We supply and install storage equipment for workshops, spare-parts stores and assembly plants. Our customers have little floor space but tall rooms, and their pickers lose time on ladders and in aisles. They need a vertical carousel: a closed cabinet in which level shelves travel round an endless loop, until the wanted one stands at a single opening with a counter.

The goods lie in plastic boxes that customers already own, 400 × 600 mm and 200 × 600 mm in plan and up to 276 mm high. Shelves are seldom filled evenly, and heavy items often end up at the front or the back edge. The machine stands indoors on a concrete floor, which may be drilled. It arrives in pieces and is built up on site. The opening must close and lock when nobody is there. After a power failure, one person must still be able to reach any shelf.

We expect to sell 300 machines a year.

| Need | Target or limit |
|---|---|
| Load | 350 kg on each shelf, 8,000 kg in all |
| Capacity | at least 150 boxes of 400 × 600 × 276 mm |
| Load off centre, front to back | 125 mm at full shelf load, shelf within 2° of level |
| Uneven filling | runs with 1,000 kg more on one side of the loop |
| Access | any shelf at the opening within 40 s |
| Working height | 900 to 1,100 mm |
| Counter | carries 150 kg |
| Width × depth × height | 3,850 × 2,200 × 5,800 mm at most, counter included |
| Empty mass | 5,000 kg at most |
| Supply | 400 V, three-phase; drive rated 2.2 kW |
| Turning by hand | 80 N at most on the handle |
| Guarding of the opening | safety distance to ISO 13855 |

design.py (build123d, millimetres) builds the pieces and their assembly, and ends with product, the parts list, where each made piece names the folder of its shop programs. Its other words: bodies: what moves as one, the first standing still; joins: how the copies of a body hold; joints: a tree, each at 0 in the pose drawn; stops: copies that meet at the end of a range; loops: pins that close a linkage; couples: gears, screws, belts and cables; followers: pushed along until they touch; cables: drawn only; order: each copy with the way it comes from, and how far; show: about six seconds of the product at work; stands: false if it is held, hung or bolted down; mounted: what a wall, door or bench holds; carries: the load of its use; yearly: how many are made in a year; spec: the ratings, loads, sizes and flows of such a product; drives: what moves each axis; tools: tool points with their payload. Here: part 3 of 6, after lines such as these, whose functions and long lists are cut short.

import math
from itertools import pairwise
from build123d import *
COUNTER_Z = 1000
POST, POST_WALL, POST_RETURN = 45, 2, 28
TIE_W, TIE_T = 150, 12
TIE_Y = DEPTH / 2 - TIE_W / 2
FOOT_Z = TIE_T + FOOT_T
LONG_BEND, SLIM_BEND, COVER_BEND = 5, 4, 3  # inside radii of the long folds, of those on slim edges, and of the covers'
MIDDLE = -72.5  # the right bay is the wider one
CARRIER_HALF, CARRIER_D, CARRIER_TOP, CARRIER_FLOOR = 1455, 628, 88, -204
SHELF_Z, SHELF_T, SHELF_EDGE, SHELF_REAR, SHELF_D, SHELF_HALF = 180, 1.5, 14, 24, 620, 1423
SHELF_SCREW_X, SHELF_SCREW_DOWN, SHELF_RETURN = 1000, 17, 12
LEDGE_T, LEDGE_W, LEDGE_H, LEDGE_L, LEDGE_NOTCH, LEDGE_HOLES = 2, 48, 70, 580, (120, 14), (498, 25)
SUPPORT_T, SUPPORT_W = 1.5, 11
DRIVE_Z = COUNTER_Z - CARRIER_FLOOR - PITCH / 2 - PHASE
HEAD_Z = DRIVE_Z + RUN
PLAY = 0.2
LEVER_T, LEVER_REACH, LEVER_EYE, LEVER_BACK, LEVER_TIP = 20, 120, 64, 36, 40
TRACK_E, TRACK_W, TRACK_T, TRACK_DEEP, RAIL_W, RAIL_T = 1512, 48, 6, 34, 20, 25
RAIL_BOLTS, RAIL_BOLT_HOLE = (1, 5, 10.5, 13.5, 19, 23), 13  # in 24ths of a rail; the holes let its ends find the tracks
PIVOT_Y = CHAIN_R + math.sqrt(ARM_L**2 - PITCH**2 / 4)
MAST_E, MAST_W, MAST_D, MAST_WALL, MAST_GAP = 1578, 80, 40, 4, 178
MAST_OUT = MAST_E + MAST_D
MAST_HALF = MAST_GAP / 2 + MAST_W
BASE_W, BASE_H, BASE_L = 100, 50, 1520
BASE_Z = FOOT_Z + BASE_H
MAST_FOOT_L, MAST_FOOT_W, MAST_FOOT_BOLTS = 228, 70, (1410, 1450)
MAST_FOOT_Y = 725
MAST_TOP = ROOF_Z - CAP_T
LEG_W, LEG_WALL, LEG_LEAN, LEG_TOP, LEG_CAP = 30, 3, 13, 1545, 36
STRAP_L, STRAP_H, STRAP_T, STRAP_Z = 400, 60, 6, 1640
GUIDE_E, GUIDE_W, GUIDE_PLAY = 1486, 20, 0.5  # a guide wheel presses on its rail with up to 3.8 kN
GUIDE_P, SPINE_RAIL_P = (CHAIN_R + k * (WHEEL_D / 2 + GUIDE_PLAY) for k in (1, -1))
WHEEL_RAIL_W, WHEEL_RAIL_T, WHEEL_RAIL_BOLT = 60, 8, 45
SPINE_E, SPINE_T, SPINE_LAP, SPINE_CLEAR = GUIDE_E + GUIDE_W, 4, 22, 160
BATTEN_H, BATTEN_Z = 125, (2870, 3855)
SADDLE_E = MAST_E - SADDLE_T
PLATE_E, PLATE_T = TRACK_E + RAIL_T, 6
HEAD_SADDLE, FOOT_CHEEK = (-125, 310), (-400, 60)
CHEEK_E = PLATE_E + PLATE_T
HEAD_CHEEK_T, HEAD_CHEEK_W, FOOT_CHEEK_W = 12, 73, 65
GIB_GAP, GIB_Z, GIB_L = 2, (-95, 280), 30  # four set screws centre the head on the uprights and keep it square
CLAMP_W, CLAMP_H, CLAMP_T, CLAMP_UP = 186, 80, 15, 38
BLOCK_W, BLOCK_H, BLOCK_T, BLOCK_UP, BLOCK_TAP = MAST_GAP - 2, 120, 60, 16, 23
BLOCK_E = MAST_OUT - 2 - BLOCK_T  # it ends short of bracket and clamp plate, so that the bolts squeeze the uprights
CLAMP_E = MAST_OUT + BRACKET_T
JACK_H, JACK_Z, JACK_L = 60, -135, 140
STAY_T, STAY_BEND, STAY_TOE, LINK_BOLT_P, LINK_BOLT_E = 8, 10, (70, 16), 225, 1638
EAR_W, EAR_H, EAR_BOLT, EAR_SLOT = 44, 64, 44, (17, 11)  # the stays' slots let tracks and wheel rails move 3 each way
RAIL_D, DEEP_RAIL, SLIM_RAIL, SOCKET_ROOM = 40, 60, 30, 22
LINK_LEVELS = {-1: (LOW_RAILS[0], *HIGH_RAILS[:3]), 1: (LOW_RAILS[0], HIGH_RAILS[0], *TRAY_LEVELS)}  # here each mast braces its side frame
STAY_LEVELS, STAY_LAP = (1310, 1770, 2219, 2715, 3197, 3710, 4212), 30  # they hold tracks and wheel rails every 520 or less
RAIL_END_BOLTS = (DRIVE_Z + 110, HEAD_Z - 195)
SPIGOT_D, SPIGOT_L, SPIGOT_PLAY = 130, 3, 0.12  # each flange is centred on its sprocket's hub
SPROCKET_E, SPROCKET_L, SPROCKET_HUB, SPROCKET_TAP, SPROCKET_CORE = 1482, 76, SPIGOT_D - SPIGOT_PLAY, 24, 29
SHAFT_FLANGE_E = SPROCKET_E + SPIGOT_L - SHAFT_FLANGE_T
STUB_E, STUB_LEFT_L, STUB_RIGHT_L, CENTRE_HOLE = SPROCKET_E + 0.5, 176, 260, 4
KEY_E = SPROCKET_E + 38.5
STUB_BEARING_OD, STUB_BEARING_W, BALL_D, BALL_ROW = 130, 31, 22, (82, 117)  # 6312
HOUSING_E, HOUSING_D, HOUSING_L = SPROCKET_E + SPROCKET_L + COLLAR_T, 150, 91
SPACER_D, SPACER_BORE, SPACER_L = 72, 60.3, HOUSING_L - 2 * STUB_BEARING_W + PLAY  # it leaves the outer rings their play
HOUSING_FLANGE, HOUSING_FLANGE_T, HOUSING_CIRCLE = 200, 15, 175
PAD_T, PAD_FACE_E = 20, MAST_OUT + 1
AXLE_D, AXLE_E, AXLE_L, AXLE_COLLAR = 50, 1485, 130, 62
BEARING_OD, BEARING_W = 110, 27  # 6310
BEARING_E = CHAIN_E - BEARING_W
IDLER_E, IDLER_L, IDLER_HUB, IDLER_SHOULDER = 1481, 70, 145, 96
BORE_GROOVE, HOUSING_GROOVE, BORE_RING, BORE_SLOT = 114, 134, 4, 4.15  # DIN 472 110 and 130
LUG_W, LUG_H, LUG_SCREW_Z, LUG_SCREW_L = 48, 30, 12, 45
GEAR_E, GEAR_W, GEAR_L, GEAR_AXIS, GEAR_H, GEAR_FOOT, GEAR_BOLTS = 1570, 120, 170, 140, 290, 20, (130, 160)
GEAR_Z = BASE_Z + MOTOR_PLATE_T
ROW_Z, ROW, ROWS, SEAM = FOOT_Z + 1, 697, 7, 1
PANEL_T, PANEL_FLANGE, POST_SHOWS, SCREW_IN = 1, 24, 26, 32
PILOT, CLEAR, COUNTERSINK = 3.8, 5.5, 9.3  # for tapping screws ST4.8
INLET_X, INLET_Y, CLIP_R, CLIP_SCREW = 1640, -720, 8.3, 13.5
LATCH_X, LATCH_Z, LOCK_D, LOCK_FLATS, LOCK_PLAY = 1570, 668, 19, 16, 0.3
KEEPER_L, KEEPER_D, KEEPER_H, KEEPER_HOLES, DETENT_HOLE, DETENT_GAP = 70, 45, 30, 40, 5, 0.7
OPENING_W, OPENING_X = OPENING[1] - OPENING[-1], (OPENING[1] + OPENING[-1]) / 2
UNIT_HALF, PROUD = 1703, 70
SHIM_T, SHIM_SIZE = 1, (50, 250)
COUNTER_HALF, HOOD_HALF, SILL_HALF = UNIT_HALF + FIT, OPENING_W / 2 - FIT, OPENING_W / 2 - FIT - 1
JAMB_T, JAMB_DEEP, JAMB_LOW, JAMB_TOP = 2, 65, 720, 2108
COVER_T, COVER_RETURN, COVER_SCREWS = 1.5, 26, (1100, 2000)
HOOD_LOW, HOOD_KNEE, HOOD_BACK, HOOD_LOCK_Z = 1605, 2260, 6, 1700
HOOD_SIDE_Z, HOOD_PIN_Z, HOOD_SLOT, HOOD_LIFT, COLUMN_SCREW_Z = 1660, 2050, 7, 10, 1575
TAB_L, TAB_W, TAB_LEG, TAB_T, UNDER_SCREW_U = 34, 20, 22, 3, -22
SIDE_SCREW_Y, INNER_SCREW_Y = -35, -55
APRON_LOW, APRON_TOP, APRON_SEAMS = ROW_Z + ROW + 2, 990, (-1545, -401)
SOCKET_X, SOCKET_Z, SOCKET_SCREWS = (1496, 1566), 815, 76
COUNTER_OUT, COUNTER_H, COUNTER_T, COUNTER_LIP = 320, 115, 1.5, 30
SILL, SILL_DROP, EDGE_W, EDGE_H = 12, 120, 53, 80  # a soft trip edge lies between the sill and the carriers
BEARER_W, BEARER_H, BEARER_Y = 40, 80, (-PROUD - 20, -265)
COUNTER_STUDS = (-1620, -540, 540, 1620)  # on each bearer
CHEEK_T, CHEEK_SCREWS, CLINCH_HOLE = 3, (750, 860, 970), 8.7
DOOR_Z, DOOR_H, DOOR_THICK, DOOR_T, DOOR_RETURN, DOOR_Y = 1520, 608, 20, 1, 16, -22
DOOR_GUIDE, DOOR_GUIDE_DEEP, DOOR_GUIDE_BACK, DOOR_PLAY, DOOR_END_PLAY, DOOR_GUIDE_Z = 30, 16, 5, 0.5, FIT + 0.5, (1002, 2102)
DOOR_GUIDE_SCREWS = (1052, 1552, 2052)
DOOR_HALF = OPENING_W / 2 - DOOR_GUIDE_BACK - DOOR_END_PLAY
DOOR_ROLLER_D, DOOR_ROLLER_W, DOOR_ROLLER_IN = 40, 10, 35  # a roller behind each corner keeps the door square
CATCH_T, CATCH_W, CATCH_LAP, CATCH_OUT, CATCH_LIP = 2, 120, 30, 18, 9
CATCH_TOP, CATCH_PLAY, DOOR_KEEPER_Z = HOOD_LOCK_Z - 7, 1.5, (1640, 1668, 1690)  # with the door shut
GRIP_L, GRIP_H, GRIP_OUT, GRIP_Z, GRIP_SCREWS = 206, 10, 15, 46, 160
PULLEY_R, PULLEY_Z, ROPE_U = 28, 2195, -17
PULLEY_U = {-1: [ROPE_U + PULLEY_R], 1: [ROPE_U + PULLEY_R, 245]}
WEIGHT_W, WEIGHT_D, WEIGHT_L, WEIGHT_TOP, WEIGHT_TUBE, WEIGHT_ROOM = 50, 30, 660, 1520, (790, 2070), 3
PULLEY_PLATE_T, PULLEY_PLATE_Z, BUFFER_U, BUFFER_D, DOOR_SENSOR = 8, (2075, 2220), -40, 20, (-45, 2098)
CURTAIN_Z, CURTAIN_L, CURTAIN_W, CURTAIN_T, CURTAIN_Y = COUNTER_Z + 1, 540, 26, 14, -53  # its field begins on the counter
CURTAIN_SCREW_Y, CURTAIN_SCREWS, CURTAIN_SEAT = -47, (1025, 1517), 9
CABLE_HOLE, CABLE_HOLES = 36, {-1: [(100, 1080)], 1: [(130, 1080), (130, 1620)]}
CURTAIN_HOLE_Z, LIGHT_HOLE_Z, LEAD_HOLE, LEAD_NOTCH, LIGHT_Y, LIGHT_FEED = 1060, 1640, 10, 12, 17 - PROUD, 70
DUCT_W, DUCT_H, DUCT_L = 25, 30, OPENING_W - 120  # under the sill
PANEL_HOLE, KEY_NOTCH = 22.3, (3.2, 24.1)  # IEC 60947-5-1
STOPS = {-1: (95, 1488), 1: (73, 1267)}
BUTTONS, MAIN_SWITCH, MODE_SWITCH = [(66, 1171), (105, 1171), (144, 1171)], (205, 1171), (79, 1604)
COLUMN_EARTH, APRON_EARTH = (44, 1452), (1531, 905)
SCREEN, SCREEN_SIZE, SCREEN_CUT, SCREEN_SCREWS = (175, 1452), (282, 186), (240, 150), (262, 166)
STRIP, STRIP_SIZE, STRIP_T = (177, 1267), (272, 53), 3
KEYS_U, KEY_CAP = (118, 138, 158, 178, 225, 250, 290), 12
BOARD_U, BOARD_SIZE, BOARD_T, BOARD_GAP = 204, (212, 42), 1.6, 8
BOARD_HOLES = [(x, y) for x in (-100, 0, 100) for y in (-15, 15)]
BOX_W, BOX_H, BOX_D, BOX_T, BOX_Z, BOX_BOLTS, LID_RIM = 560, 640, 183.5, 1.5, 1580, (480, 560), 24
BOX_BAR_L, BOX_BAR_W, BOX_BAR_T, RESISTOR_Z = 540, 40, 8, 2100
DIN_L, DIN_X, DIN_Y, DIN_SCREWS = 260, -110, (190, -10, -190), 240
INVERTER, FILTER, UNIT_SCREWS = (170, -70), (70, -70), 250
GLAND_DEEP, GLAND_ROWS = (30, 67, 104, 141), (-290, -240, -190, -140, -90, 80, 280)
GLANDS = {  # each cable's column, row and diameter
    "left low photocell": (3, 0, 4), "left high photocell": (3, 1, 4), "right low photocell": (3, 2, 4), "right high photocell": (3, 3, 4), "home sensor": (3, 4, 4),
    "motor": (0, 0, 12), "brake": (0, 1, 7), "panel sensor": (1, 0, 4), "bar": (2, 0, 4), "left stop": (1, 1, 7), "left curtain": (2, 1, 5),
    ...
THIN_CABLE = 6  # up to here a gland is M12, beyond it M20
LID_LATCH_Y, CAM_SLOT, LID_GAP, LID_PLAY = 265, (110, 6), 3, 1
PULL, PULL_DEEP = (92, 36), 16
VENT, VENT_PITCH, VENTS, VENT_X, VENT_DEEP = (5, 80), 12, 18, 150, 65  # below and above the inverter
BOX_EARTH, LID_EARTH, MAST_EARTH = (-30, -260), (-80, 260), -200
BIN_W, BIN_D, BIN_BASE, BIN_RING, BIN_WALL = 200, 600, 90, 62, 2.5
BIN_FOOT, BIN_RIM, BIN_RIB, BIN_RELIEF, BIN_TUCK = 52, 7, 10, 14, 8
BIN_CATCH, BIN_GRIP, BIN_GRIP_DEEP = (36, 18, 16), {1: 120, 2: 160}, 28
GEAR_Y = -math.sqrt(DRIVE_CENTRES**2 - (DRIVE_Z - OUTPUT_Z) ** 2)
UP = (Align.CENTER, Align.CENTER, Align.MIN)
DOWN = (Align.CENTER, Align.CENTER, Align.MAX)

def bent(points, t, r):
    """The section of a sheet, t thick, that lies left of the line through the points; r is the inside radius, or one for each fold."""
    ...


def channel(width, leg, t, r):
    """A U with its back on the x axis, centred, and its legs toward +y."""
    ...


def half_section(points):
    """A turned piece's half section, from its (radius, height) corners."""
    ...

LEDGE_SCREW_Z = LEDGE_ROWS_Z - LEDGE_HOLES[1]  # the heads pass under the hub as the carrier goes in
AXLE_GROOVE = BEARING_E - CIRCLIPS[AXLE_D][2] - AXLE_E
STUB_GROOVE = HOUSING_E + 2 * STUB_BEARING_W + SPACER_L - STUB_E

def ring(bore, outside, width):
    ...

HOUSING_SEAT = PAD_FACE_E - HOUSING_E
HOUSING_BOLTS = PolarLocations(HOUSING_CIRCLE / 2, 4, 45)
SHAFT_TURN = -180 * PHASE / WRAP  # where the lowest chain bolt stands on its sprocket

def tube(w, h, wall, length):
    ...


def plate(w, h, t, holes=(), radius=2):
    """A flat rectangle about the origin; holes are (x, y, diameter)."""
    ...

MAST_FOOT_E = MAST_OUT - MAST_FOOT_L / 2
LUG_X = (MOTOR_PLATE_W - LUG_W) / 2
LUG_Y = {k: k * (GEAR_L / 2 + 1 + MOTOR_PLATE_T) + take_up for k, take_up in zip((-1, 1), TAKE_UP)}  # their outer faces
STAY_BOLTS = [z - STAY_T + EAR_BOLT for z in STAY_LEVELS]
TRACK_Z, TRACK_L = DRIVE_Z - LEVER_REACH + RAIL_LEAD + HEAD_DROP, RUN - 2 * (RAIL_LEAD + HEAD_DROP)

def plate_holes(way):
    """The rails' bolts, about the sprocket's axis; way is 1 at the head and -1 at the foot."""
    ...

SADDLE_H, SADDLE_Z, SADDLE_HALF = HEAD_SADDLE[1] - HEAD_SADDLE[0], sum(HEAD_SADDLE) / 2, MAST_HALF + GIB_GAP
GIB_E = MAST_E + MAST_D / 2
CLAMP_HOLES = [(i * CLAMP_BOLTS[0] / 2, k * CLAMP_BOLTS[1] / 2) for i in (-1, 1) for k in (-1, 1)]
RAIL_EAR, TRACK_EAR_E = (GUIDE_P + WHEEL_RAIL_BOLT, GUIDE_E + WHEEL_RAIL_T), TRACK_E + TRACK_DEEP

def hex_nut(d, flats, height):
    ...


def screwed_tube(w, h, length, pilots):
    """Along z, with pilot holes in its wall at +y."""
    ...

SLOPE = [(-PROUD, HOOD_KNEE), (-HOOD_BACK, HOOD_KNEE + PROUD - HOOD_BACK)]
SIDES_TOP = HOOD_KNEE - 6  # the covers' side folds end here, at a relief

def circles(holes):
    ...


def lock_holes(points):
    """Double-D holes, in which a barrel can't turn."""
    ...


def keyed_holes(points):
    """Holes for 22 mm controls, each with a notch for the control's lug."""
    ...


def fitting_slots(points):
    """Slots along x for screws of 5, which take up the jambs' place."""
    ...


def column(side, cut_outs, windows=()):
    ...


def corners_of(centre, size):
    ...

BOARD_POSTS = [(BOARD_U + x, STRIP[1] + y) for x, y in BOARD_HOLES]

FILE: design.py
def make_right_column():
    rounds = [(*COLUMN_EARTH, 5), *[(*at, 4.5) for at in corners_of(SCREEN, SCREEN_SCREWS)], *[(*at, 4.2) for at in BOARD_POSTS]]
    return column(1, [circles(rounds), keyed_holes([STOPS[1], *BUTTONS, MAIN_SWITCH]), lock_holes([MODE_SWITCH])], [(SCREEN, SCREEN_CUT), *[((u, STRIP[1]), (KEY_CAP + 2, KEY_CAP + 2)) for u in KEYS_U]])


def make_hood():
    t = COVER_T
    with BuildPart() as hood:  # about the opening's middle; it hooks over two pins and is screwed to two tabs from below
        extrude(Plane.YZ * bent([*SLOPE[::-1], (-PROUD, HOOD_LOW), (COVER_RETURN - PROUD, HOOD_LOW)], t, LONG_BEND), HOOD_HALF, both=True)
        with Locations(*[(k * HOOD_HALF, -PROUD, HOOD_SIDE_Z - t) for k in (-1, 1)]):
            Box(2 * (t + COVER_BEND), 2 * t, SIDES_TOP - HOOD_SIDE_Z + 2 * t, align=UP, mode=Mode.SUBTRACT)
        extrude(Pos(0, -PROUD, HOOD_SIDE_Z) * channel(2 * HOOD_HALF, COVER_RETURN, t, COVER_BEND), SIDES_TOP - HOOD_SIDE_Z, dir=(0, 0, 1))
        with BuildSketch(Plane.YZ):
            with Locations((INNER_SCREW_Y, HOOD_PIN_Z - HOOD_LIFT / 2)):
                SlotCenterToCenter(HOOD_LIFT, HOOD_SLOT, rotation=90)
            with Locations((INNER_SCREW_Y, HOOD_PIN_Z - HOOD_LIFT)):
                Rectangle(COVER_RETURN, HOOD_SLOT, align=(Align.MIN, Align.CENTER))
        extrude(amount=OPENING_W, both=True, mode=Mode.SUBTRACT)
        extrude(Pos(Z=HOOD_LOW) * circles([(k * (OPENING_W / 2 + UNDER_SCREW_U), INNER_SCREW_Y, PILOT) for k in (-1, 1)]), t, mode=Mode.SUBTRACT)
        extrude(Pos(Z=HOOD_LOW) * circles([(OPENING_W / 2 - LIGHT_FEED, LIGHT_Y, 6)]), t, both=True, mode=Mode.SUBTRACT)
        extrude(Plane.XZ * lock_holes([(0, HOOD_LOCK_Z)]), PROUD, both=True, mode=Mode.SUBTRACT)
    return hood.part


def make_door_keeper():
    (low, shelf, top), inside = DOOR_KEEPER_Z, COVER_T - PROUD
    y = DOOR_Y - DOOR_THICK / 2 - CATCH_OUT + CATCH_T + CATCH_PLAY
    with BuildPart() as keeper:  # in the hood; the shut door's catch hooks over it, so a push can't take the catch from under the lock's bolt
        extrude(Plane.YZ * bent([(y, top), (y, shelf), (inside, shelf), (inside, low)], CATCH_T, CATCH_T), CATCH_W / 2 + 10, both=True)
    return keeper.part


ROPE_X = OPENING_W / 2 + ROPE_U
DOOR_ROLLERS = [(k * (OPENING_W / 2 - DOOR_GUIDE_BACK - DOOR_PLAY - DOOR_ROLLER_D / 2), z) for k in (-1, 1) for z in (DOOR_ROLLER_IN, DOOR_H - DOOR_ROLLER_IN)]
DOOR_SCREWS = [(k * GRIP_SCREWS / 2, GRIP_Z) for k in (-1, 1)]


def make_door():
    half = DOOR_THICK / 2
    with BuildPart() as door:  # about the middle of its lower edge, which has a return for the hand; the hood's keeper backs the upper one
        line = [(half, DOOR_H), (-half, DOOR_H), (-half, 0), (half, 0), (half, DOOR_RETURN)]
        extrude(Plane.YZ * bent(line, DOOR_T, SLIM_BEND), DOOR_HALF, both=True)
        extrude(Plane.XZ * circles([(*at, CLEAR) for at in DOOR_SCREWS]), half, mode=Mode.SUBTRACT)
        extrude(Plane.XZ * fitting_slots(DOOR_ROLLERS), half, mode=Mode.SUBTRACT)  # the rollers are set to the guides
        extrude(Pos(Z=DOOR_H) * circles([(k * ROPE_X, 0, CLEAR) for k in (-1, 1)]), 2 * DOOR_T, both=True, mode=Mode.SUBTRACT)
    return door.part


def make_door_catch():
    top = CATCH_TOP - COUNTER_Z
    with BuildPart() as catch:  # it stands on the door's face, y = 0
        extrude(Plane.YZ * bent([(0, DOOR_H - CATCH_LAP), (0, top), (-CATCH_OUT, top), (-CATCH_OUT, top - CATCH_LIP)], CATCH_T, CATCH_T), CATCH_W / 2, both=True)
    return catch.part


def make_door_grip():
    with BuildPart() as grip:
        with BuildSketch(Plane.YZ):
            with Locations((0, GRIP_OUT / 2)):
                RectangleRounded(GRIP_H, GRIP_OUT, 1.5)
        extrude(amount=GRIP_L / 2, both=True)
        with GridLocations(GRIP_SCREWS, 0, 2, 1):
            Cylinder(5 / 2, 9, align=UP, mode=Mode.SUBTRACT)  # M5
            Cylinder(4.2 / 2, 11, align=UP, mode=Mode.SUBTRACT)
    return grip.part


def door_guide_outline():
    half, deep, groove_half = DOOR_GUIDE / 2, DOOR_GUIDE_DEEP, DOOR_THICK / 2 + DOOR_PLAY
    return [(0, -half), (deep, -half), (deep, -groove_half), (DOOR_GUIDE_BACK, -groove_half), (DOOR_GUIDE_BACK, groove_half), (deep, groove_half), (deep, half), (0, half)]


def make_door_guide():
    with BuildPart() as guide:
        with BuildSketch():
            Polygon(*door_guide_outline(), align=None)
        extrude(amount=DOOR_GUIDE_Z[1] - DOOR_GUIDE_Z[0])
        with Locations(*[Pos(DOOR_GUIDE_BACK, 0, z - DOOR_GUIDE_Z[0]) * Rot(Y=90) for z in DOOR_GUIDE_SCREWS]):
            Cylinder(CLEAR / 2, DOOR_GUIDE_BACK, align=DOWN, mode=Mode.SUBTRACT)
            Cone(CLEAR / 2, COUNTERSINK / 2, (COUNTERSINK - CLEAR) / 2, align=DOWN, mode=Mode.SUBTRACT)
    return guide.part


def make_weight_tube():
    return tube(*[size + 2 * (WEIGHT_ROOM + POST_WALL) for size in (WEIGHT_W, WEIGHT_D)], POST_WALL, WEIGHT_TUBE[1] - WEIGHT_TUBE[0])


def make_counterweight():
    with BuildPart() as weight:
        with BuildSketch():
            RectangleRounded(WEIGHT_W, WEIGHT_D, 2)
        extrude(amount=-WEIGHT_L)
        Cylinder(5 / 2, 12, align=DOWN, mode=Mode.SUBTRACT)  # M5
        Cylinder(4.2 / 2, 14, align=DOWN, mode=Mode.SUBTRACT)
    return weight.part


BUFFER_Z = DOOR_Z + DOOR_H + BUFFER_D / 2


def pulley_plate(side):
    """Stands on the jamb's web; its origin is at the pulleys' height."""
    holes = [*[(u, PULLEY_Z, 8) for u in PULLEY_U[side]], (BUFFER_U, BUFFER_Z, 8), *[(*DOOR_SENSOR, 12)] * (side > 0)]  # M8, M12 x 1
    with BuildPart() as part:
        with BuildSketch():
            start, end, (low, top) = BUFFER_U - 25, PULLEY_U[side][-1] + 45, PULLEY_PLATE_Z
            outline = [(start, low), (-DOOR_GUIDE_DEEP - 1, low), (-DOOR_GUIDE_DEEP - 1, JAMB_TOP + 3), (3 * JAMB_T, JAMB_TOP + 3), (3 * JAMB_T, low), (end, low), (end, top), (start, top)]
            Polygon(*[(side * u, z - PULLEY_Z) for u, z in outline[::side]], align=None)
            add(circles([(side * u, z - PULLEY_Z, d) for u, z, d in holes]), mode=Mode.SUBTRACT)
        extrude(amount=PULLEY_PLATE_T)
    return part.part


def make_left_pulley_plate():
    return pulley_plate(-1)


def make_right_pulley_plate():
    return pulley_plate(1)


def make_latch_keeper():
    with BuildPart() as keeper:
        Box(KEEPER_L, KEEPER_D, KEEPER_H, align=UP)
        extrude(circles([(-KEEPER_HOLES / 2, 0, 12), (KEEPER_HOLES / 2, 0, 10)]), KEEPER_H, mode=Mode.SUBTRACT)  # M12 x 1, M10
    return keeper.part


def make_counter():
    t, low = COUNTER_T, -COUNTER_H
    with BuildPart() as top:  # about the middle of the cabinet's front, at the counter's height
        extrude(Plane.YZ * bent([(-PROUD - 0.5, 0), (-COUNTER_OUT, 0), (-COUNTER_OUT, low), (COUNTER_LIP - COUNTER_OUT, low)], t, LONG_BEND), COUNTER_HALF, both=True)
        extrude(Plane.YZ.offset(OPENING_X) * bent([(SILL, -SILL_DROP), (SILL, 0), (-PROUD - 1, 0)], t, LONG_BEND), SILL_HALF, both=True)
        extrude(circles([(x, y, 6) for x in COUNTER_STUDS for y in BEARER_Y]), -t, mode=Mode.SUBTRACT)
    return top.part


def make_counter_bearer():
    with BuildPart() as bearer:  # the counter's studs pass through its wall at +x, and a socket reaches their nuts through the other
        add(tube(BEARER_H, BEARER_W, POST_WALL, 2 * COUNTER_HALF))
        for d, way in ((9, 1), (SOCKET_ROOM, -1)):
            extrude(Plane.YZ * circles([(0, COUNTER_HALF + x, d) for x in COUNTER_STUDS]), way * BEARER_H, mode=Mode.SUBTRACT)
    return bearer.part


def make_flange_nut():
    with BuildPart() as nut:
        add([hex_nut(6, 10, 6), ring(6, 14.2, 1.1)])
    return nut.part


def make_sill_bearer():
    return screwed_tube(BEARER_W, BEARER_H, 2 * SILL_HALF, [SILL_HALF + k * (OPENING_W / 2 + UNDER_SCREW_U) for k in (-1, 1)])


def make_trip_edge():
    with BuildPart() as edge:  # it gives 50 under a hand or a box, and the loop runs on for 35 at most
        Box(2 * SILL_HALF, EDGE_W, EDGE_H, align=UP)
        fillet(edge.edges().filter_by(Axis.X).group_by(Axis.Z)[-1], 6)
    return edge.part


def make_cheek():
    with BuildPart() as cheek:  # x to the back, y up from the counter's top
        with BuildSketch() as flat:
            low = APRON_LOW - COUNTER_Z
            Polygon((-HOOD_BACK, 0), (-COUNTER_OUT, 0), (-COUNTER_OUT, -COUNTER_H), (-PROUD, -COUNTER_H), (-PROUD, low), (-HOOD_BACK, low), align=None)
            fillet(flat.vertices(), 4)
            add(circles([(SIDE_SCREW_Y, z - COUNTER_Z, 6.6) for z in CHEEK_SCREWS]), mode=Mode.SUBTRACT)
        extrude(amount=CHEEK_T)
    return cheek.part


def make_cheek_shim():
    return plate(*SHIM_SIZE, SHIM_T, [(0, z - CHEEK_SCREWS[1], 6.6) for z in CHEEK_SCREWS])


APRONS = list(pairwise([-COUNTER_HALF - SEAM / 2, *APRON_SEAMS, COUNTER_HALF + SEAM / 2]))


def apron(k, holes=()):
    with BuildPart() as part:  # about its own middle
        extrude(Plane.YZ * bent([(-PROUD, APRON_TOP), (-PROUD, APRON_LOW), (-HOOD_BACK, APRON_LOW)], COVER_T, 3), (APRONS[k][1] - APRONS[k][0] - SEAM) / 2, both=True)
        for x, z, d in holes:
            extrude(Plane.XZ * circles([(x - sum(APRONS[k]) / 2, z, d)]), PROUD, both=True, mode=Mode.SUBTRACT)
    return part.part


def make_left_apron():
    return apron(0)


def make_middle_apron():
    return apron(1)


BAR_HOLE = (1250, COUNTER_Z - COUNTER_H - 3)

def make_right_apron():
    return apron(2, [*[(x, SOCKET_Z + dz, d) for x in SOCKET_X for dz, d in ((0, 45), (-SOCKET_SCREWS / 2, 4.5), (SOCKET_SCREWS / 2, 4.5))], (*BAR_HOLE, 10), (*APRON_EARTH, 5)])


def make_key_bezel():
    with BuildPart() as bezel:
        with BuildSketch():
            RectangleRounded(*STRIP_SIZE, 4)
            with Locations((STOPS[1][0] - STRIP[0], 0)):
                Circle(31 / 2, mode=Mode.SUBTRACT)
            with Locations(*[(u - STRIP[0], 0) for u in KEYS_U]):
                RectangleRounded(KEY_CAP + 1, KEY_CAP + 1, 1, mode=Mode.SUBTRACT)
        extrude(amount=STRIP_T)
    return bezel.part


def make_key_board():
    return plate(*BOARD_SIZE, BOARD_T, [(*at, 3.2) for at in BOARD_HOLES])


# ---------------------------------------------------------------- shelves and what the carriers hold


def make_shelf():
    with BuildPart() as shelf:  # about the middle of its rear edge
        extrude(Plane.YZ * bent([(0, -SHELF_REAR), (0, 0), (-SHELF_D, 0), (-SHELF_D, -SHELF_EDGE), (SHELF_RETURN - SHELF_D, -SHELF_EDGE)], SHELF_T, SLIM_BEND), SHELF_HALF, both=True)
        extrude(Plane.XZ * circles([(k * SHELF_SCREW_X, -SHELF_SCREW_DOWN, PILOT) for k in (-1, 1)]), 2 * SHELF_T, both=True, mode=Mode.SUBTRACT)
    return shelf.part


LEDGE_Z = CARRIER_FLOOR + SHELF_Z - SHELF_T


def make_shelf_ledge():
    with BuildPart() as ledge:  # its back lies on x = 0 and its top on z = 0
        extrude(Plane.XZ * bent([(LEDGE_W, 0), (0, 0), (0, -LEDGE_H)], LEDGE_T, LEDGE_T), LEDGE_L / 2, both=True)
        Box(4 * LEDGE_W, *LEDGE_NOTCH, align=DOWN, mode=Mode.SUBTRACT)  # room for the hub's bolts and their socket
        extrude(Plane.YZ * circles([(k * LEDGE_HOLES[0] / 2, LEDGE_SCREW_Z - LEDGE_Z, PILOT) for k in (-1, 1)]), LEDGE_T, mode=Mode.SUBTRACT)
    return ledge.part


def make_shelf_support():
    with BuildPart() as support:
        extrude(channel(SHELF_Z - SHELF_T, SUPPORT_W - 1, SUPPORT_T, SUPPORT_T), BIN_D / 2 - 10, both=True)
    return support.part


def storage_box(units, rings):
    w, height, bays, face = units * BIN_W - 2, BIN_BASE + rings * BIN_RING, 2 * units, Plane.XZ.offset(BIN_D / 2)
    bay, grip, (root, tip, drop) = (w - 2 * BIN_RIB) / bays, BIN_GRIP[units], BIN_CATCH
    pocket = (bay - BIN_RIB, BIN_RING - 2 * BIN_RIM)
    with BuildPart() as box:
        with BuildSketch() as plan:
            Rectangle(w, BIN_D)
            chamfer(plan.vertices(), BIN_TUCK)
        extrude(amount=height)
        with BuildSketch(face):  # each ring has a pocket between its ribs at each 100, and a catch hangs into the outer ones
            for k in range(rings):
                with Locations((0, BIN_BASE + (k + 0.5) * BIN_RING)):
                    with GridLocations(bay, 0, bays, 1):
                        Rectangle(*pocket)
                    with Locations(*[(i * bay * (bays - 1) / 2, pocket[1] / 2) for i in (-1, 1)]):
                        Polygon((-root / 2, 0), (-tip / 2, -drop), (tip / 2, -drop), (root / 2, 0), align=None, mode=Mode.SUBTRACT)
            if units > 1:  # panels beside the grip
                with GridLocations(bay * (bays - 1) - BIN_RIB, 0, 2, 1):
                    Rectangle(bay - 3 * BIN_RIB, BIN_FOOT, align=UP[1:])
            with GridLocations(w, 0, 2, 1):  # the base's corners are tucked in, so that it stacks
                Rectangle(4 * BIN_TUCK, BIN_FOOT, align=UP[1:])
        extrude(amount=-BIN_RELIEF, mode=Mode.SUBTRACT)
        with BuildSketch(face):  # the grip, with a rib in its middle
            Rectangle(grip, BIN_FOOT - BIN_RIM, align=UP[1:])
            Rectangle(BIN_RIB, BIN_FOOT, align=UP[1:], mode=Mode.SUBTRACT)
        extrude(amount=-BIN_GRIP_DEEP, mode=Mode.SUBTRACT)
        mirror(about=Plane.XZ, mode=Mode.INTERSECT)
        for z, ends in ((BIN_WALL, BIN_GRIP_DEEP), (BIN_FOOT, BIN_RELIEF)):
            with Locations((0, 0, z)):
                Box(w - 2 * BIN_WALL, BIN_D - 2 * (ends + BIN_WALL), height, align=UP, mode=Mode.SUBTRACT)
    return box.part


CARTONS = {"White carton": (145, 300, 108), "Long carton": (350, 250, 95), "Brown carton": (200, 240, 100), "Small carton": (85, 120, 58), "Pale carton": (90, 200, 108)}


def carton(name):
    with BuildPart() as box:
        Box(*CARTONS[name], align=UP)
        with Locations((0, 0, 3)):
            Box(*[size - 6 for size in CARTONS[name]], align=UP, mode=Mode.SUBTRACT)
    return box.part


# ---------------------------------------------------------------- control box


def four_sided(w, h, deep, t, r):
    with BuildPart() as tray:
        extrude(Plane.XZ * channel(w, deep, t, r), h / 2 - t - r, both=True)
        extrude(Plane.YZ * channel(h, deep, t, r), w / 2 - t - r, both=True)
    return tray.part


DIN_HOLES = [(DIN_X + k * DIN_SCREWS / 2, y) for y in DIN_Y for k in (-1, 1)]
UNIT_HOLES = [(x, y + k * UNIT_SCREWS / 2) for x, y in (INVERTER, FILTER) for k in (-1, 1)]
LID_Z, LID_SIZE = BOX_D + BOX_T, [size + 2 * (LID_PLAY + BOX_T) for size in (BOX_W, BOX_H)]
LATCH_GRIP = PANEL_T + KEEPER_D


def make_control_box():
    with BuildPart() as box:
        add(four_sided(BOX_W, BOX_H, BOX_D, BOX_T, COVER_BEND))
        extrude(circles([*[(*at, 9) for at in corners_of((0, 0), BOX_BOLTS)], *[(*at, PILOT) for at in DIN_HOLES + UNIT_HOLES], (*BOX_EARTH, 5)]), BOX_T, both=True, mode=Mode.SUBTRACT)
        with BuildSketch(Plane.XZ):
            with Locations((VENT_X, VENT_DEEP)):
                with GridLocations(VENT_PITCH, 0, VENTS, 1):
                    SlotOverall(VENT[1], VENT[0], rotation=90)
            with Locations((0, LID_Z - LATCH_GRIP - CAM_SLOT[1] / 2)):
                SlotOverall(*CAM_SLOT)
        extrude(amount=BOX_H, both=True, mode=Mode.SUBTRACT)
        extrude(Plane.YZ.offset(-BOX_W / 2) * circles([(GLAND_ROWS[row], GLAND_DEEP[col], 20.2 if d > THIN_CABLE else 12.2) for col, row, d in GLANDS.values()]), BOX_T, both=True, mode=Mode.SUBTRACT)
    return box.part


def make_box_lid():
    with BuildPart() as lid:
        add(four_sided(*LID_SIZE, LID_RIM, BOX_T, BOX_T))
        with BuildSketch():
            add([circles([(*LID_EARTH, 5)]), lock_holes([(0, k * LID_LATCH_Y) for k in (-1, 1)])])
            RectangleRounded(*PULL, 3)
        extrude(amount=BOX_T, mode=Mode.SUBTRACT)
    return lid.part


def make_lid_pull():
    (w, h), wall = [size - 2 * PLAY for size in PULL], 1.5
    with BuildPart() as pull:
        add(plate(w + 12, h + 12, wall, radius=5))
        with BuildSketch():
            RectangleRounded(w, h, 3)
        extrude(amount=-PULL_DEEP)
        with BuildSketch(Plane.YZ):  # barbs
            Polygon((-h / 2, -BOX_T - 5), (h / 2, -BOX_T - 5), (h / 2 + 0.8, -BOX_T), (-h / 2 - 0.8, -BOX_T), align=None)
        extrude(amount=w / 4, both=True)
        with BuildSketch():
            RectangleRounded(w - 2 * wall, h - 2 * wall, wall)
        extrude(amount=wall - PULL_DEEP, mode=Mode.SUBTRACT)
        with BuildSketch():  # the fingers hook behind the flange
            RectangleRounded(w - 2 * wall, h - 12, wall)
        extrude(amount=wall, mode=Mode.SUBTRACT)
    return pull.part


def make_box_bar():
    return plate(BOX_BAR_L, BOX_BAR_W, BOX_BAR_T, [*[(k * BOX_BOLTS[0] / 2, 0, 8) for k in (-1, 1)], (MAST_EARTH, 0, 5)])  # M8, M5


def make_din_rail():
    with BuildPart() as rail:  # EN 60715, 35 x 7.5
        with BuildSketch(Plane.YZ):
            half = [(13.5, 0), (13.5, 6.5), (17.5, 6.5), (17.5, 7.5), (12.5, 7.5), (12.5, 1)]
            Polygon(*half, *[(-y, z) for y, z in half[::-1]], align=None)
        extrude(amount=DIN_L / 2, both=True)
        with GridLocations(DIN_SCREWS, 0, 2, 1):
            Hole(CLEAR / 2)
    return rail.part


# name: width, height, depth, rail, place along it
MODULES = {"Breaker": (54, 85, 70, 0, -86), "Socket breaker": (18, 85, 70, 0, -49), "Power supply": (40, 125, 115, 0, 85), "Controller": (130, 100, 75, 1, 40), "Safety relay": (45, 100, 115, 1, -52), "Brake rectifier": (23, 80, 70, 1, -92), "Terminal row": (200, 50, 45, 2, 0), "Contactor": (45, 80, 90, 0, -15)}


def rail_module(name):
    w, h, deep = MODULES[name][:3]
    with BuildPart() as module:
        with Locations((0, 0, 4)):
            Box(w, h, 0.6 * deep, align=UP)
            Box(w, 0.6 * h, deep, align=UP)
            Box(w, 34, 3.5, align=UP, mode=Mode.SUBTRACT)
        with Locations((0, 0, 6.5)):
            Box(w, 35, 1, align=UP, mode=Mode.SUBTRACT)
    return module.part


def eared_unit(w, h, deep, screws, hole, ribs):
    with BuildPart() as unit:
        add(plate(w, screws + 20, 2, [(0, k * screws / 2, hole) for k in (-1, 1)]))
        Box(w, h, deep, align=UP)
        with Locations((0, 0, deep)):
            with GridLocations(0, 0.7 * h / ribs, 1, ribs):
                Box(0.7 * w, 4, 3, align=DOWN, mode=Mode.SUBTRACT)
    return unit.part


# ---------------------------------------------------------------- bought fittings: they seat on z = 0 and look to +z


def turned(points):
    with BuildPart() as part:
        revolve(half_section(points), Axis.Z)
    return part.part


def barrel():
    """The barrel of a 22 mm control, with the lug that keeps it from turning."""
    with BuildPart() as part:
        Cylinder(11, 16, align=DOWN)
        Box(KEY_NOTCH[0] - PLAY, KEY_NOTCH[1] - PANEL_HOLE / 2 - 2 * PLAY, COVER_T - PLAY, align=(Align.CENTER, Align.MIN, Align.MAX))
    return part.part


def make_stop_button():
    with BuildPart() as button:
        add([barrel(), turned([(0, 0), (14.75, 0), (14.75, 11), (9, 11), (9, 20), (16, 20), (16, 33), (12, 38), (0, 39)])])
    return button.part


def make_push_button():
    with BuildPart() as button:
        add([barrel(), turned([(0, 0), (14.75, 0), (14.75, 9), (13, 11), (11.3, 11), (11.3, 10), (0, 10)])])
    return button.part


def make_main_switch():
    with BuildPart() as switch:
        add([barrel(), plate(66, 66, 8, radius=5)])
        Cylinder(25, 16, align=UP)
        with BuildSketch():
            SlotOverall(54, 13, rotation=90)
        extrude(amount=34)
    return switch.part


def contact_block(w, h, deep):
    with BuildPart() as block:  # it screws on from behind
        Cylinder(14.5, 8, align=DOWN)
        with Locations((0, 0, -8)):
            Box(w, h, deep - 8, align=DOWN)
        Cylinder(11, 16, align=DOWN, mode=Mode.SUBTRACT)
    return block.part


def make_lock():
    with BuildPart() as lock:
        add(turned([(0, 0), (13, 0), (13, 2), (10, 4), (0, 4)]))
        with BuildSketch():
            Circle(LOCK_D / 2)
            Rectangle(LOCK_FLATS, LOCK_D, mode=Mode.INTERSECT)
        extrude(amount=-18)
        with Locations((0, 0, 4)):
            Box(2, 9, 6, align=DOWN, mode=Mode.SUBTRACT)
    return lock.part


def make_latch():
    with BuildPart() as latch:
        add(make_lock())
        Cylinder(7, LATCH_GRIP, align=DOWN)
        Cylinder(4, LATCH_GRIP + 5, align=DOWN)
    return latch.part


def make_latch_cam():
    with BuildPart() as cam:
        with BuildSketch():
            with Locations((0, 29)):
                SlotCenterToCenter(58, 20, rotation=90)
            Circle(4, mode=Mode.SUBTRACT)
        extrude(amount=-4)
    return cam.part


def make_touchscreen():
    with BuildPart() as case:
        add(plate(*SCREEN_SIZE, 8, radius=4))
        Box(SCREEN_CUT[0] - 2, SCREEN_CUT[1] - 2, 20, align=DOWN)
        with GridLocations(*SCREEN_SCREWS, 2, 2):
            Cylinder(2, 6, align=UP, mode=Mode.SUBTRACT)
    return case.part


def make_socket():
    with BuildPart() as socket:
        add(plate(68, 100, 14, radius=5))
        with BuildSketch(Plane.XY.offset(14)):
            RectangleRounded(60, 88, 6)  # flap, with a tab to lift it by
            with Locations((0, -46)):
                RectangleRounded(26, 16, 4)
        extrude(amount=10)
        Cylinder(22, 30, align=DOWN)
        with GridLocations(0, SOCKET_SCREWS, 1, 2):
            Cylinder(2, 8, align=UP, mode=Mode.SUBTRACT)
    return socket.part


def make_key_switch():
    with BuildPart() as key:
        Box(12, 12, 4, align=UP)
        Cylinder(3, BOARD_GAP, align=UP)
        with BuildSketch(Plane.XY.offset(BOARD_GAP - 1)):
            RectangleRounded(KEY_CAP, KEY_CAP, 1)
        extrude(amount=COVER_T + STRIP_T + 2)
    return key.part


def make_light_curtain():
    screws = [(CURTAIN_Y - CURTAIN_SCREW_Y, z - CURTAIN_Z - CURTAIN_L / 2) for z in CURTAIN_SCREWS]
    with BuildPart() as curtain:  # x to the front; its window runs from end to end
        add(plate(CURTAIN_W, CURTAIN_L, CURTAIN_T, [(*at, CLEAR) for at in screws]))
        extrude(Pos(Z=CURTAIN_SEAT) * circles([(*at, 10) for at in screws]), CURTAIN_T, mode=Mode.SUBTRACT)
        with Locations((CURTAIN_W / 4, 0, CURTAIN_T)):
            Box(9, CURTAIN_L - 2, 1, align=DOWN, mode=Mode.SUBTRACT)
    return curtain.part


SENSOR_L, PHOTOCELL_L = 55, 45


def proximity_switch(reach, d=12, length=SENSOR_L):
    with BuildPart() as switch:
        add(hex_nut(d, d + 5, 4))
        with Locations((0, 0, -reach)):
            Cylinder(d / 2, length, align=UP)
    return switch.part


def make_ball_plunger():
    with BuildPart() as plunger:
        Cylinder(10 / 2, 19, align=DOWN)
        chamfer(plunger.edges().filter_by(GeomType.CIRCLE), 0.8)
        with Locations((0, 0, -1)):
            Sphere(3)
        with Locations((0, 0, -19)):
            Box(10, 1.6, 2, align=UP, mode=Mode.SUBTRACT)
    return plunger.part


def make_door_roller():
    boss = (DOOR_THICK - DOOR_ROLLER_W) / 2 - DOOR_T
    r, top = DOOR_ROLLER_D / 2, boss + DOOR_ROLLER_W
    return turned([(2.5, 0), (7, 0), (7, boss), (r - 1, boss), (r, boss + 1), (r, top - 1), (r - 1, top), (2.5, top)])


def make_door_buffer():
    with BuildPart() as stop:
        add(plate(BUFFER_D, BUFFER_D, 25))
        Cylinder(4, 7.5, align=DOWN)
    return stop.part


PULLEY_OUT = -DOOR_Y - JAMB_T - PULLEY_PLATE_T


def make_pulley():
    z = PULLEY_OUT
    return turned([(6.05, z - 5), (PULLEY_R + 2, z - 5), (PULLEY_R + 2, z - 4), (PULLEY_R - 1.5, z - 1), (PULLEY_R - 1.5, z + 1), (PULLEY_R + 2, z + 4), (PULLEY_R + 2, z + 5), (6.05, z + 5)])


def make_pulley_stud():
    z = PULLEY_OUT
    return turned([(0, 0.5 - PULLEY_PLATE_T), (4, 0.5 - PULLEY_PLATE_T), (4, 0), (9, 0), (9, z - 5.1), (6, z - 5.1), (6, z + 5.1), (9, z + 5.1), (9, z + 9), (0, z + 9)])


def make_gland():
    with BuildPart() as gland:
        add(hex_nut(14, 24, 7))
        add(turned([(7, -10), (10, -10), (10, 7), (11.5, 7), (11.5, 22), (9, 26), (7, 26)]))
    return gland.part


def make_small_gland():
    with BuildPart() as gland:
        add(hex_nut(7, 15, 3.5))
        add(turned([(3.5, -8), (6, -8), (6, 5.5), (8.3, 5.5), (8.3, 17), (6, 22), (3.5, 22)]))
    return gland.part


EARTH_T, EARTH_L = 0.8, 17.8


def make_ring_terminal():
    with BuildPart() as terminal:
        add(ring(5.3, 9.5, EARTH_T))
        with Locations((6, 0)):
            Box(4, 3.4, EARTH_T, align=UP)
        with BuildSketch(Plane.YZ.offset(7.3)):
            with Locations((0, 2.45)):
                Circle(2.45)
        extrude(amount=EARTH_L - 7.3)
    return terminal.part


def make_cable_clip():
    with BuildPart() as clip:  # the cable runs along y
        with BuildSketch(Plane.XZ):
            Rectangle(CLIP_SCREW + 6, 1.8, align=Align.MIN)
            with Locations((0, CLIP_R)):
                Circle(CLIP_R)
                Circle(12 / 2, mode=Mode.SUBTRACT)
        extrude(amount=6, both=True)
        with Locations((CLIP_SCREW, 0)):
            Hole(5.3 / 2)
    return clip.part


def make_cable_duct():
    with BuildPart() as duct:
        Box(DUCT_L, DUCT_W, DUCT_H, align=DOWN)
        with Locations((0, 0, -1.5)):
            Box(OPENING_W, DUCT_W - 3, DUCT_H - 3, align=DOWN, mode=Mode.SUBTRACT)
    return duct.part


def make_snap_bush():
    grip = JAMB_T
    return turned([(3.5, -grip - 2), (4.7, -grip - 2), (5.4, -grip), (4.9, -grip), (4.9, 0), (6.5, 0), (6.5, 1.5), (3.5, 1.5)])


def make_grommet():
    r, t = CABLE_HOLE / 2, JAMB_T
    return turned([(r - 2.5, -t - 2), (r + 1, -t - 2), (r + 1, -t), (r, -t), (r, 0), (r + 2, 0), (r + 2, 2), (r - 2.5, 2)])


# ---------------------------------------------------------------- where the copies stand

AT, JOINS, BODIES, JOINTS, LOOPS, COUPLES, FOLLOWERS = {}, [], {"frame": []}, [], [], [], []
SIDES = {-1: "left", 1: "right"}
X, Y, Z = Vector(1, 0, 0), Vector(0, 1, 0), Vector(0, 0, 1)


def put(piece, *places, body=None):
    """Places copies of a piece, and gives their names."""
    known = AT.setdefault(piece, [])
    names = [f"{piece}-{len(known) + k + 1}" for k in range(len(places))]
    known += places
    if body:
        BODIES.setdefault(body, []).extend(names)
    return names


def join(how, these, those):
    JOINS.extend([a, b, how] for a in these for b in those)


def pair(how, these, those):
    JOINS.extend([a, b, how] for a, b in zip(these, those))


def facing(origin, z_dir, x_dir=None):
    return Plane(origin, x_dir or (Y if abs(Vector(z_dir).X) > 0.5 else X), z_dir).location


def on_end(side, point, e, turn=0):
    """At (y, z) = point on one end of the machine, z pointing outward and x turned from +y toward +z."""
    return facing((MIDDLE + side * e, point.X, point.Y), X * side, Y.rotate(Axis.X, turn))


def step(names, way, travel, **more):
    return {"put": list(names), "from": list(way), "travel": travel, **more}


def by_way(names, *moves):
    return {"put": list(names), "path": [list(move) for move in moves]}


def group(name, steps, way=None, travel=0, **more):
    return [{"group": name, "steps": steps}, step(["@" + name], way, travel, **more) if way else {"put": ["@" + name], **more}]


def hinge(name, on, moves, place, **more):
    JOINTS.append({"name": name, "type": "hinge", "on": on, "moves": moves, "at": list(place.position), "axis": [-1, 0, 0], **more})


def set_screw(piece, tip, length, seat):
    """A screw whose tip stands at `tip`, with its lock nut `seat` further out. Gives the steps."""
    screw, nut, way = put(piece, tip * Pos(Z=length)), put("Thin nut", tip * Pos(Z=seat)), tip.z_axis.direction
    return group(screw[0].lower(), [{"put": screw}, step(nut, -way, length)], way, length)


END = {side: facing((MIDDLE, 0, 0), X * side, Y * side) for side in SIDES}
UPWARD, LEVEL = Rot(X=-90), Rot(X=90)  # in an end's frame: z up; z down, with y out of the machine
DRIVE, HEAD = Vector(0, DRIVE_Z), Vector(0, HEAD_Z)

ties = put("Base tie", Pos(0, -TIE_Y, 0), Pos(0, TIE_Y, 0) * Pos(0, 0, TIE_T) * Rot(X=180))
ORDER = [{"put": ties}]
mast = {}

for side, end in END.items():
    out, name, both = X * side, SIDES[side], (-1, 1)
    middle_e, upright_p = MAST_E + MAST_D / 2, (MAST_GAP + MAST_W) / 2
    base = put("Mast base", end * Pos(-BASE_L / 2, FOOT_Z + BASE_H / 2, MAST_OUT - BASE_W / 2) * Rot(Y=90))
    feet = put("Mast foot", *[end * Pos(k * MAST_FOOT_Y, TIE_T, MAST_FOOT_E) * UPWARD for k in both])
    sole = put("Mast sole", end * Pos(0, 0, MAST_OUT - BASE_W / 2) * UPWARD)
    uprights = put("Upright", *[end * Pos(k * upright_p, BASE_Z, middle_e) * UPWARD for k in both])
    cap = put("Mast cap", end * Pos(0, MAST_TOP, middle_e) * UPWARD)
    leg_foot, leg_e = MAST_HALF + LEG_CAP / 2 + (LEG_TOP - BASE_Z) * math.tan(math.radians(LEG_LEAN)), MAST_OUT - 2 * MAST_WALL - LEG_W / 2
    legs = put("Mast leg", *[end * Pos(k * leg_foot, BASE_Z, leg_e) * UPWARD * Rot(Z=90 + 90 * k) * Rot(Y=LEG_LEAN) for k in both])
    leg_caps = put("Leg cap", *[end * Pos(k * (MAST_HALF + LEG_CAP / 2), LEG_TOP, leg_e) * UPWARD for k in both])
    strap = put("Leg strap", end * Pos(0, STRAP_Z + STRAP_H / 2, MAST_OUT))
    spine = put("Spine", end * Pos(0, DRIVE_Z + SPINE_CLEAR, SPINE_E))
    spine_rails = put("Spine rail", *[end * Pos(k * (SPINE_RAIL_P - GUIDE_W / 2), DRIVE_Z + SPINE_CLEAR, GUIDE_E) for k in both])
    ramps = put("Spine ramp", end * Pos(0, HEAD_Z, GUIDE_E), end * Pos(0, DRIVE_Z, GUIDE_E) * Rot(Z=180))
    battens = put("Batten", *[end * Pos(0, z + BATTEN_H / 2, MAST_OUT - 2 * MAST_WALL - STRAP_T) for z in BATTEN_Z])
    head_bracket = put("Head bracket", end * Pos(0, HEAD_Z, MAST_OUT))
    block = put("Jack block", end * Pos(0, HEAD_Z + JACK_Z, middle_e) * UPWARD)
    foot_cheeks = put("Foot cheek", *[end * facing((k * MAST_HALF, DRIVE_Z + sum(FOOT_CHEEK) / 2, CHEEK_E + FOOT_CHEEK_W / 2), X * k, Z) for k in both])
    pad = put("Bearing pad", end * Pos(0, DRIVE_Z, PAD_FACE_E - PAD_T))
    foot_plate = put("Foot plate", end * Pos(0, DRIVE_Z, PLATE_E))
    low_rail, high_rail = end * Pos(LEVER_REACH, DRIVE_Z - LEVER_REACH, TRACK_E) * Rot(Z=180), end * Pos(LEVER_REACH, HEAD_Z - LEVER_REACH, TRACK_E)
    low_rails = put("Inner rail", low_rail) + put("Outer rail", low_rail)
    low_bolts, high_bolts = [put("Flange bolt", *[end * Pos(x, z + y, CHEEK_E) for x, y in plate_holes(way)]) for z, way in ((DRIVE_Z, -1), (HEAD_Z, 1))]
    lying = lambda k, levels: [end * Pos(0, z, MAST_E) * (LEVEL if k > 0 else Pos(Y=-STAY_T) * UPWARD * Rot(Z=180)) for z in levels]
    stays = [put(length + " stay", *lying(k, STAY_LEVELS)) + put("Rail stay", *lying(k, [z + k * EAR_BOLT + STAY_T * (k < 0) for z in RAIL_END_BOLTS])) for k, length in zip(both, ("Short", "Long"))]
    link_lugs = [put("Link lug", *lying(k, LINK_LEVELS[side])) for k in both]
    guides = put("Wheel rail", *[end * Pos(k * GUIDE_P, DRIVE_Z, GUIDE_E + WHEEL_RAIL_T / 2) * Rot(Y=90 - 90 * k) for k in both])
    track_bolts = put("Track bolt", *[end * Pos(k * RAIL_EAR[0], z, RAIL_EAR[1] + STAY_T) for k in both for z in (*STAY_BOLTS, *RAIL_END_BOLTS)])
    track_bolts += put("Track bolt", *[end * Pos(k * PIVOT_Y + LEVER_REACH, z, TRACK_EAR_E + STAY_T) for k in both for z in STAY_BOLTS])
    tracks = put("Straight track", *[end * Pos(k * PIVOT_Y + LEVER_REACH, TRACK_Z, TRACK_E + TRACK_DEEP) for k in both])
    join("weld", base, feet + sole + uprights + legs)  # MIG fillets
    join("weld", uprights, cap + strap + spine + battens + head_bracket + block)
    pair("weld", leg_caps * 2, legs + uprights)
    join("weld", spine, spine_rails + ramps)
    join("weld", pad, uprights)
    pair("weld", foot_cheeks, uprights)
    join("weld", foot_plate, foot_cheeks)
    steps = [{"put": base}, step(feet + sole, -Z, 20), step(uprights, Z, 20), step(block, out, 60), step(cap, Z, 20), step(battens, out, 40), step(head_bracket, out, 20), step(spine, -out, 60), step(foot_cheeks, -out, 60), step(pad, out, 60)]
    for n, k in enumerate(both):
        join("weld", stays[n] + link_lugs[n], [uprights[n]])
        steps += [step(copies[n], Y * side * k, 80) for copies in (link_lugs, stays)]
    steps += [step(foot_plate, -out, 60), step(spine_rails, -out, 40), step(ramps, -out, 40), step(legs, out, 80), step(leg_caps, Z, 20), step(strap, out, 20)]
    if side > 0:
        motor_plate = put("Motor plate", Pos(MIDDLE + GEAR_E, GEAR_Y, BASE_Z))
        lugs = put("Motor lug", *[facing((MIDDLE + GEAR_E + k * LUG_X, GEAR_Y + y, GEAR_Z + LUG_H / 2), Y * -k, X * k) for k, y in LUG_Y.items()])
        join("weld", motor_plate, base + lugs)
        bars = put("Box bar", *[end * Pos(0, z, MAST_OUT) for z in (BOX_Z - BOX_BOLTS[1] / 2, BOX_Z + BOX_BOLTS[1] / 2, RESISTOR_Z)])
        join("weld", uprights, bars)
        steps += [step(motor_plate, Z, 20), step(lugs, Z, 20), step(bars, out, 20)]
    foot_bolts = put("Foot bolt", *[end * Pos(k * MAST_FOOT_Y, FOOT_Z, e) * UPWARD for k in both for e in MAST_FOOT_BOLTS])
    # Once the mast stands plumb, wheel rails and tracks are bolted on, and set in their slots with gauges from the spine's rails.
    ORDER += [*group(name + " mast", steps, Z, 50), step(foot_bolts, Z, 30), step(tracks + guides, -out, 60), step(track_bolts, out, 150), step(low_rails, -out, 60)]
    behind_leg = low_bolts.pop(len(RAIL_BOLTS))
    ORDER += [step(low_bolts, out, 100), by_way([behind_leg], out * 25, Y * side * -60, out * 100)]

    # The head slides on the mast as one, rails and all, to tension the chain. At its highest the tongues still lap the tracks by 30.
    # The rails' bolts, at head and foot, are tightened once their ends straddle the tracks.
    head_saddle, head_plate = put("Head saddle", end * Pos(0, HEAD_Z, SADDLE_E)), put("Head plate", end * Pos(0, HEAD_Z, PLATE_E))
    head_cheeks = put("Head cheek", *[end * facing((k * SADDLE_HALF, HEAD_Z + SADDLE_Z, CHEEK_E + HEAD_CHEEK_W / 2), X * k, Z) for k in both])
    high_rails = put("Inner rail", high_rail) + put("Outer rail", high_rail)
    slide = put("Slide block", end * Pos(0, HEAD_Z + BLOCK_UP, BLOCK_E))
    join("weld", head_cheeks, head_plate + head_saddle)
    join("weld", head_saddle, slide)
    clamp = put("Clamp plate", end * Pos(0, HEAD_Z + CLAMP_UP, CLAMP_E))
    clamp_bolts = put("Clamp bolt", *[end * Pos(x, HEAD_Z + CLAMP_UP + y, CLAMP_E + CLAMP_T) for x, y in CLAMP_HOLES])
    axle = put("Head axle", end * Pos(0, HEAD_Z, AXLE_E))
    axle_clip = put("Axle circlip", end * Pos(0, HEAD_Z, AXLE_E + AXLE_GROOVE + 0.1))
    jack = put("Jack screw", end * Pos(0, HEAD_Z + BLOCK_UP - BLOCK_H / 2 - JACK_L, middle_e) * LEVEL)
    jack_nut = put("Jack nut", end * Pos(0, HEAD_Z + JACK_Z, middle_e) * LEVEL)
    body = name + " head sprocket"
    idler = put("Head sprocket", on_end(side, HEAD, IDLER_E, SHAFT_TURN), body=body)
    bore_clip = put("Bore circlip", end * Pos(0, HEAD_Z, BEARING_E - BORE_RING), body=body)
    seats = [end * Pos(0, HEAD_Z, BEARING_E + k * BEARING_W) for k in (1, 0)]
    inners, outers = put("Head bearing inner ring", *seats), put("Head bearing outer ring", *seats, body=body)
    join("press", idler, outers)
    join("press", axle, slide + inners)
    join("snap", axle, axle_clip)
    join("snap", idler, bore_clip)
    hinge(body, "frame", body, seats[0])
    steps = [{"put": head_saddle}, step(slide, out, 60), step(head_cheeks, out, 80), step(head_plate, -out, 20), step(high_rails, -out, 20), step(high_bolts, out, 25), step(axle, -out, 160)]
    ORDER += [{"group": name + " head", "steps": steps}, by_way(["@" + name + " head"], Z * 340, out * -150)]
    for k in both:
        for z in GIB_Z:
            ORDER += set_screw("Gib screw", end * facing((k * MAST_HALF, HEAD_Z + z, GIB_E), X * k), GIB_L, GIB_GAP + HEAD_CHEEK_T)
    ORDER += [step(clamp, out, 20), step(clamp_bolts, out, 80)]
    ORDER += [{"group": name + " jack", "steps": [{"put": jack}, step(jack_nut, Z, 130)]}, by_way(["@" + name + " jack"], Z * -110, out * 100)]
    ORDER += [*group(body, [{"put": idler}, *[step(rings, -out, 80) for rings in zip(inners, outers)], step(bore_clip, -out, 20)], -out, 80), step(axle_clip, -out, 20)]

    # The bearings are pressed onto the stub on the bench, each by its inner ring; the outer rings slide in the housing. The sprocket is shrunk on hot, at the mast.
    housing_at = end * Pos(0, DRIVE_Z, HOUSING_E)
    housing = put("Bearing housing", housing_at)
    housing_clips = put("Housing circlip", housing_at * Pos(Z=STUB_BEARING_W), housing_at * Pos(Z=HOUSING_L - STUB_BEARING_W - BORE_RING))
    seats = [housing_at * Pos(Z=z) for z in (0, STUB_BEARING_W + SPACER_L)]
    inners, outers = put("Stub bearing inner ring", *seats, body="drive shaft"), put("Stub bearing outer ring", *seats)
    spacer = put("Bearing spacer", housing_at * Pos(Z=STUB_BEARING_W), body="drive shaft")
    housing_bolts = put("Bearing bolt, thread lock", *[housing_at * at * Pos(Z=HOUSING_SEAT + HOUSING_FLANGE_T) for at in HOUSING_BOLTS])
    stub = put(name.title() + " stub shaft", on_end(side, DRIVE, STUB_E, SHAFT_TURN), body="drive shaft")
    key = put("Key", on_end(side, DRIVE, KEY_E, SHAFT_TURN), body="drive shaft")
    sprocket = put("Drive sprocket", on_end(side, DRIVE, SPROCKET_E, SHAFT_TURN), body="drive shaft")
    stub_clip = put("Stub circlip", end * Pos(0, DRIVE_Z, STUB_E + STUB_GROOVE + 0.1), body="drive shaft")
    join("press", stub, sprocket + inners)
    join("snap", housing, housing_clips)
    join("snap", stub, stub_clip)
    first, second = [step(rings, out, 200) for rings in zip(inners, outers)]
    housed = group(name + " housing", [{"put": housing}, *[step([clip], out * k, 40) for clip, k in zip(housing_clips, both)]], out, 200)
    ORDER += group(name + " bearings", [{"put": stub}, first, step(spacer, out, 200), *housed, second, step(stub_clip, out, 100)], out, 200)
    ORDER += [by_way(key, Y.rotate(Axis.X, SHAFT_TURN) * 20, out * -200), step(sprocket, -out, 100)]
    cartridge = housing + housing_clips + inners + outers + spacer + stub + key + sprocket + stub_clip
    mast[side] = {"drive": sprocket[0], "head": idler[0], "stub": stub, "low rails": low_rails, "high rails": high_rails, "cartridge": cartridge, "bolts": housing_bolts}

# The bearing housings are drawn back while the cross shaft goes between the sprockets. It then sets the masts' distance within the play of their foot bolts.
cross = put("Cross shaft", facing((MIDDLE, 0, DRIVE_Z), X), body="drive shaft")
flanges = put("Shaft flange", *[on_end(side, DRIVE, SHAFT_FLANGE_E, SHAFT_TURN) for side in SIDES], body="drive shaft")
join("weld", cross, flanges)
drawn_back = {copy: list(X * side * (SPIGOT_L + 1)) for side in SIDES for copy in mast[side]["cartridge"]}
ORDER += group("cross shaft", [{"put": cross}, step(flanges[:1], -X, 20), step(flanges[1:], X, 20)], -Z, 200, aside=drawn_back)
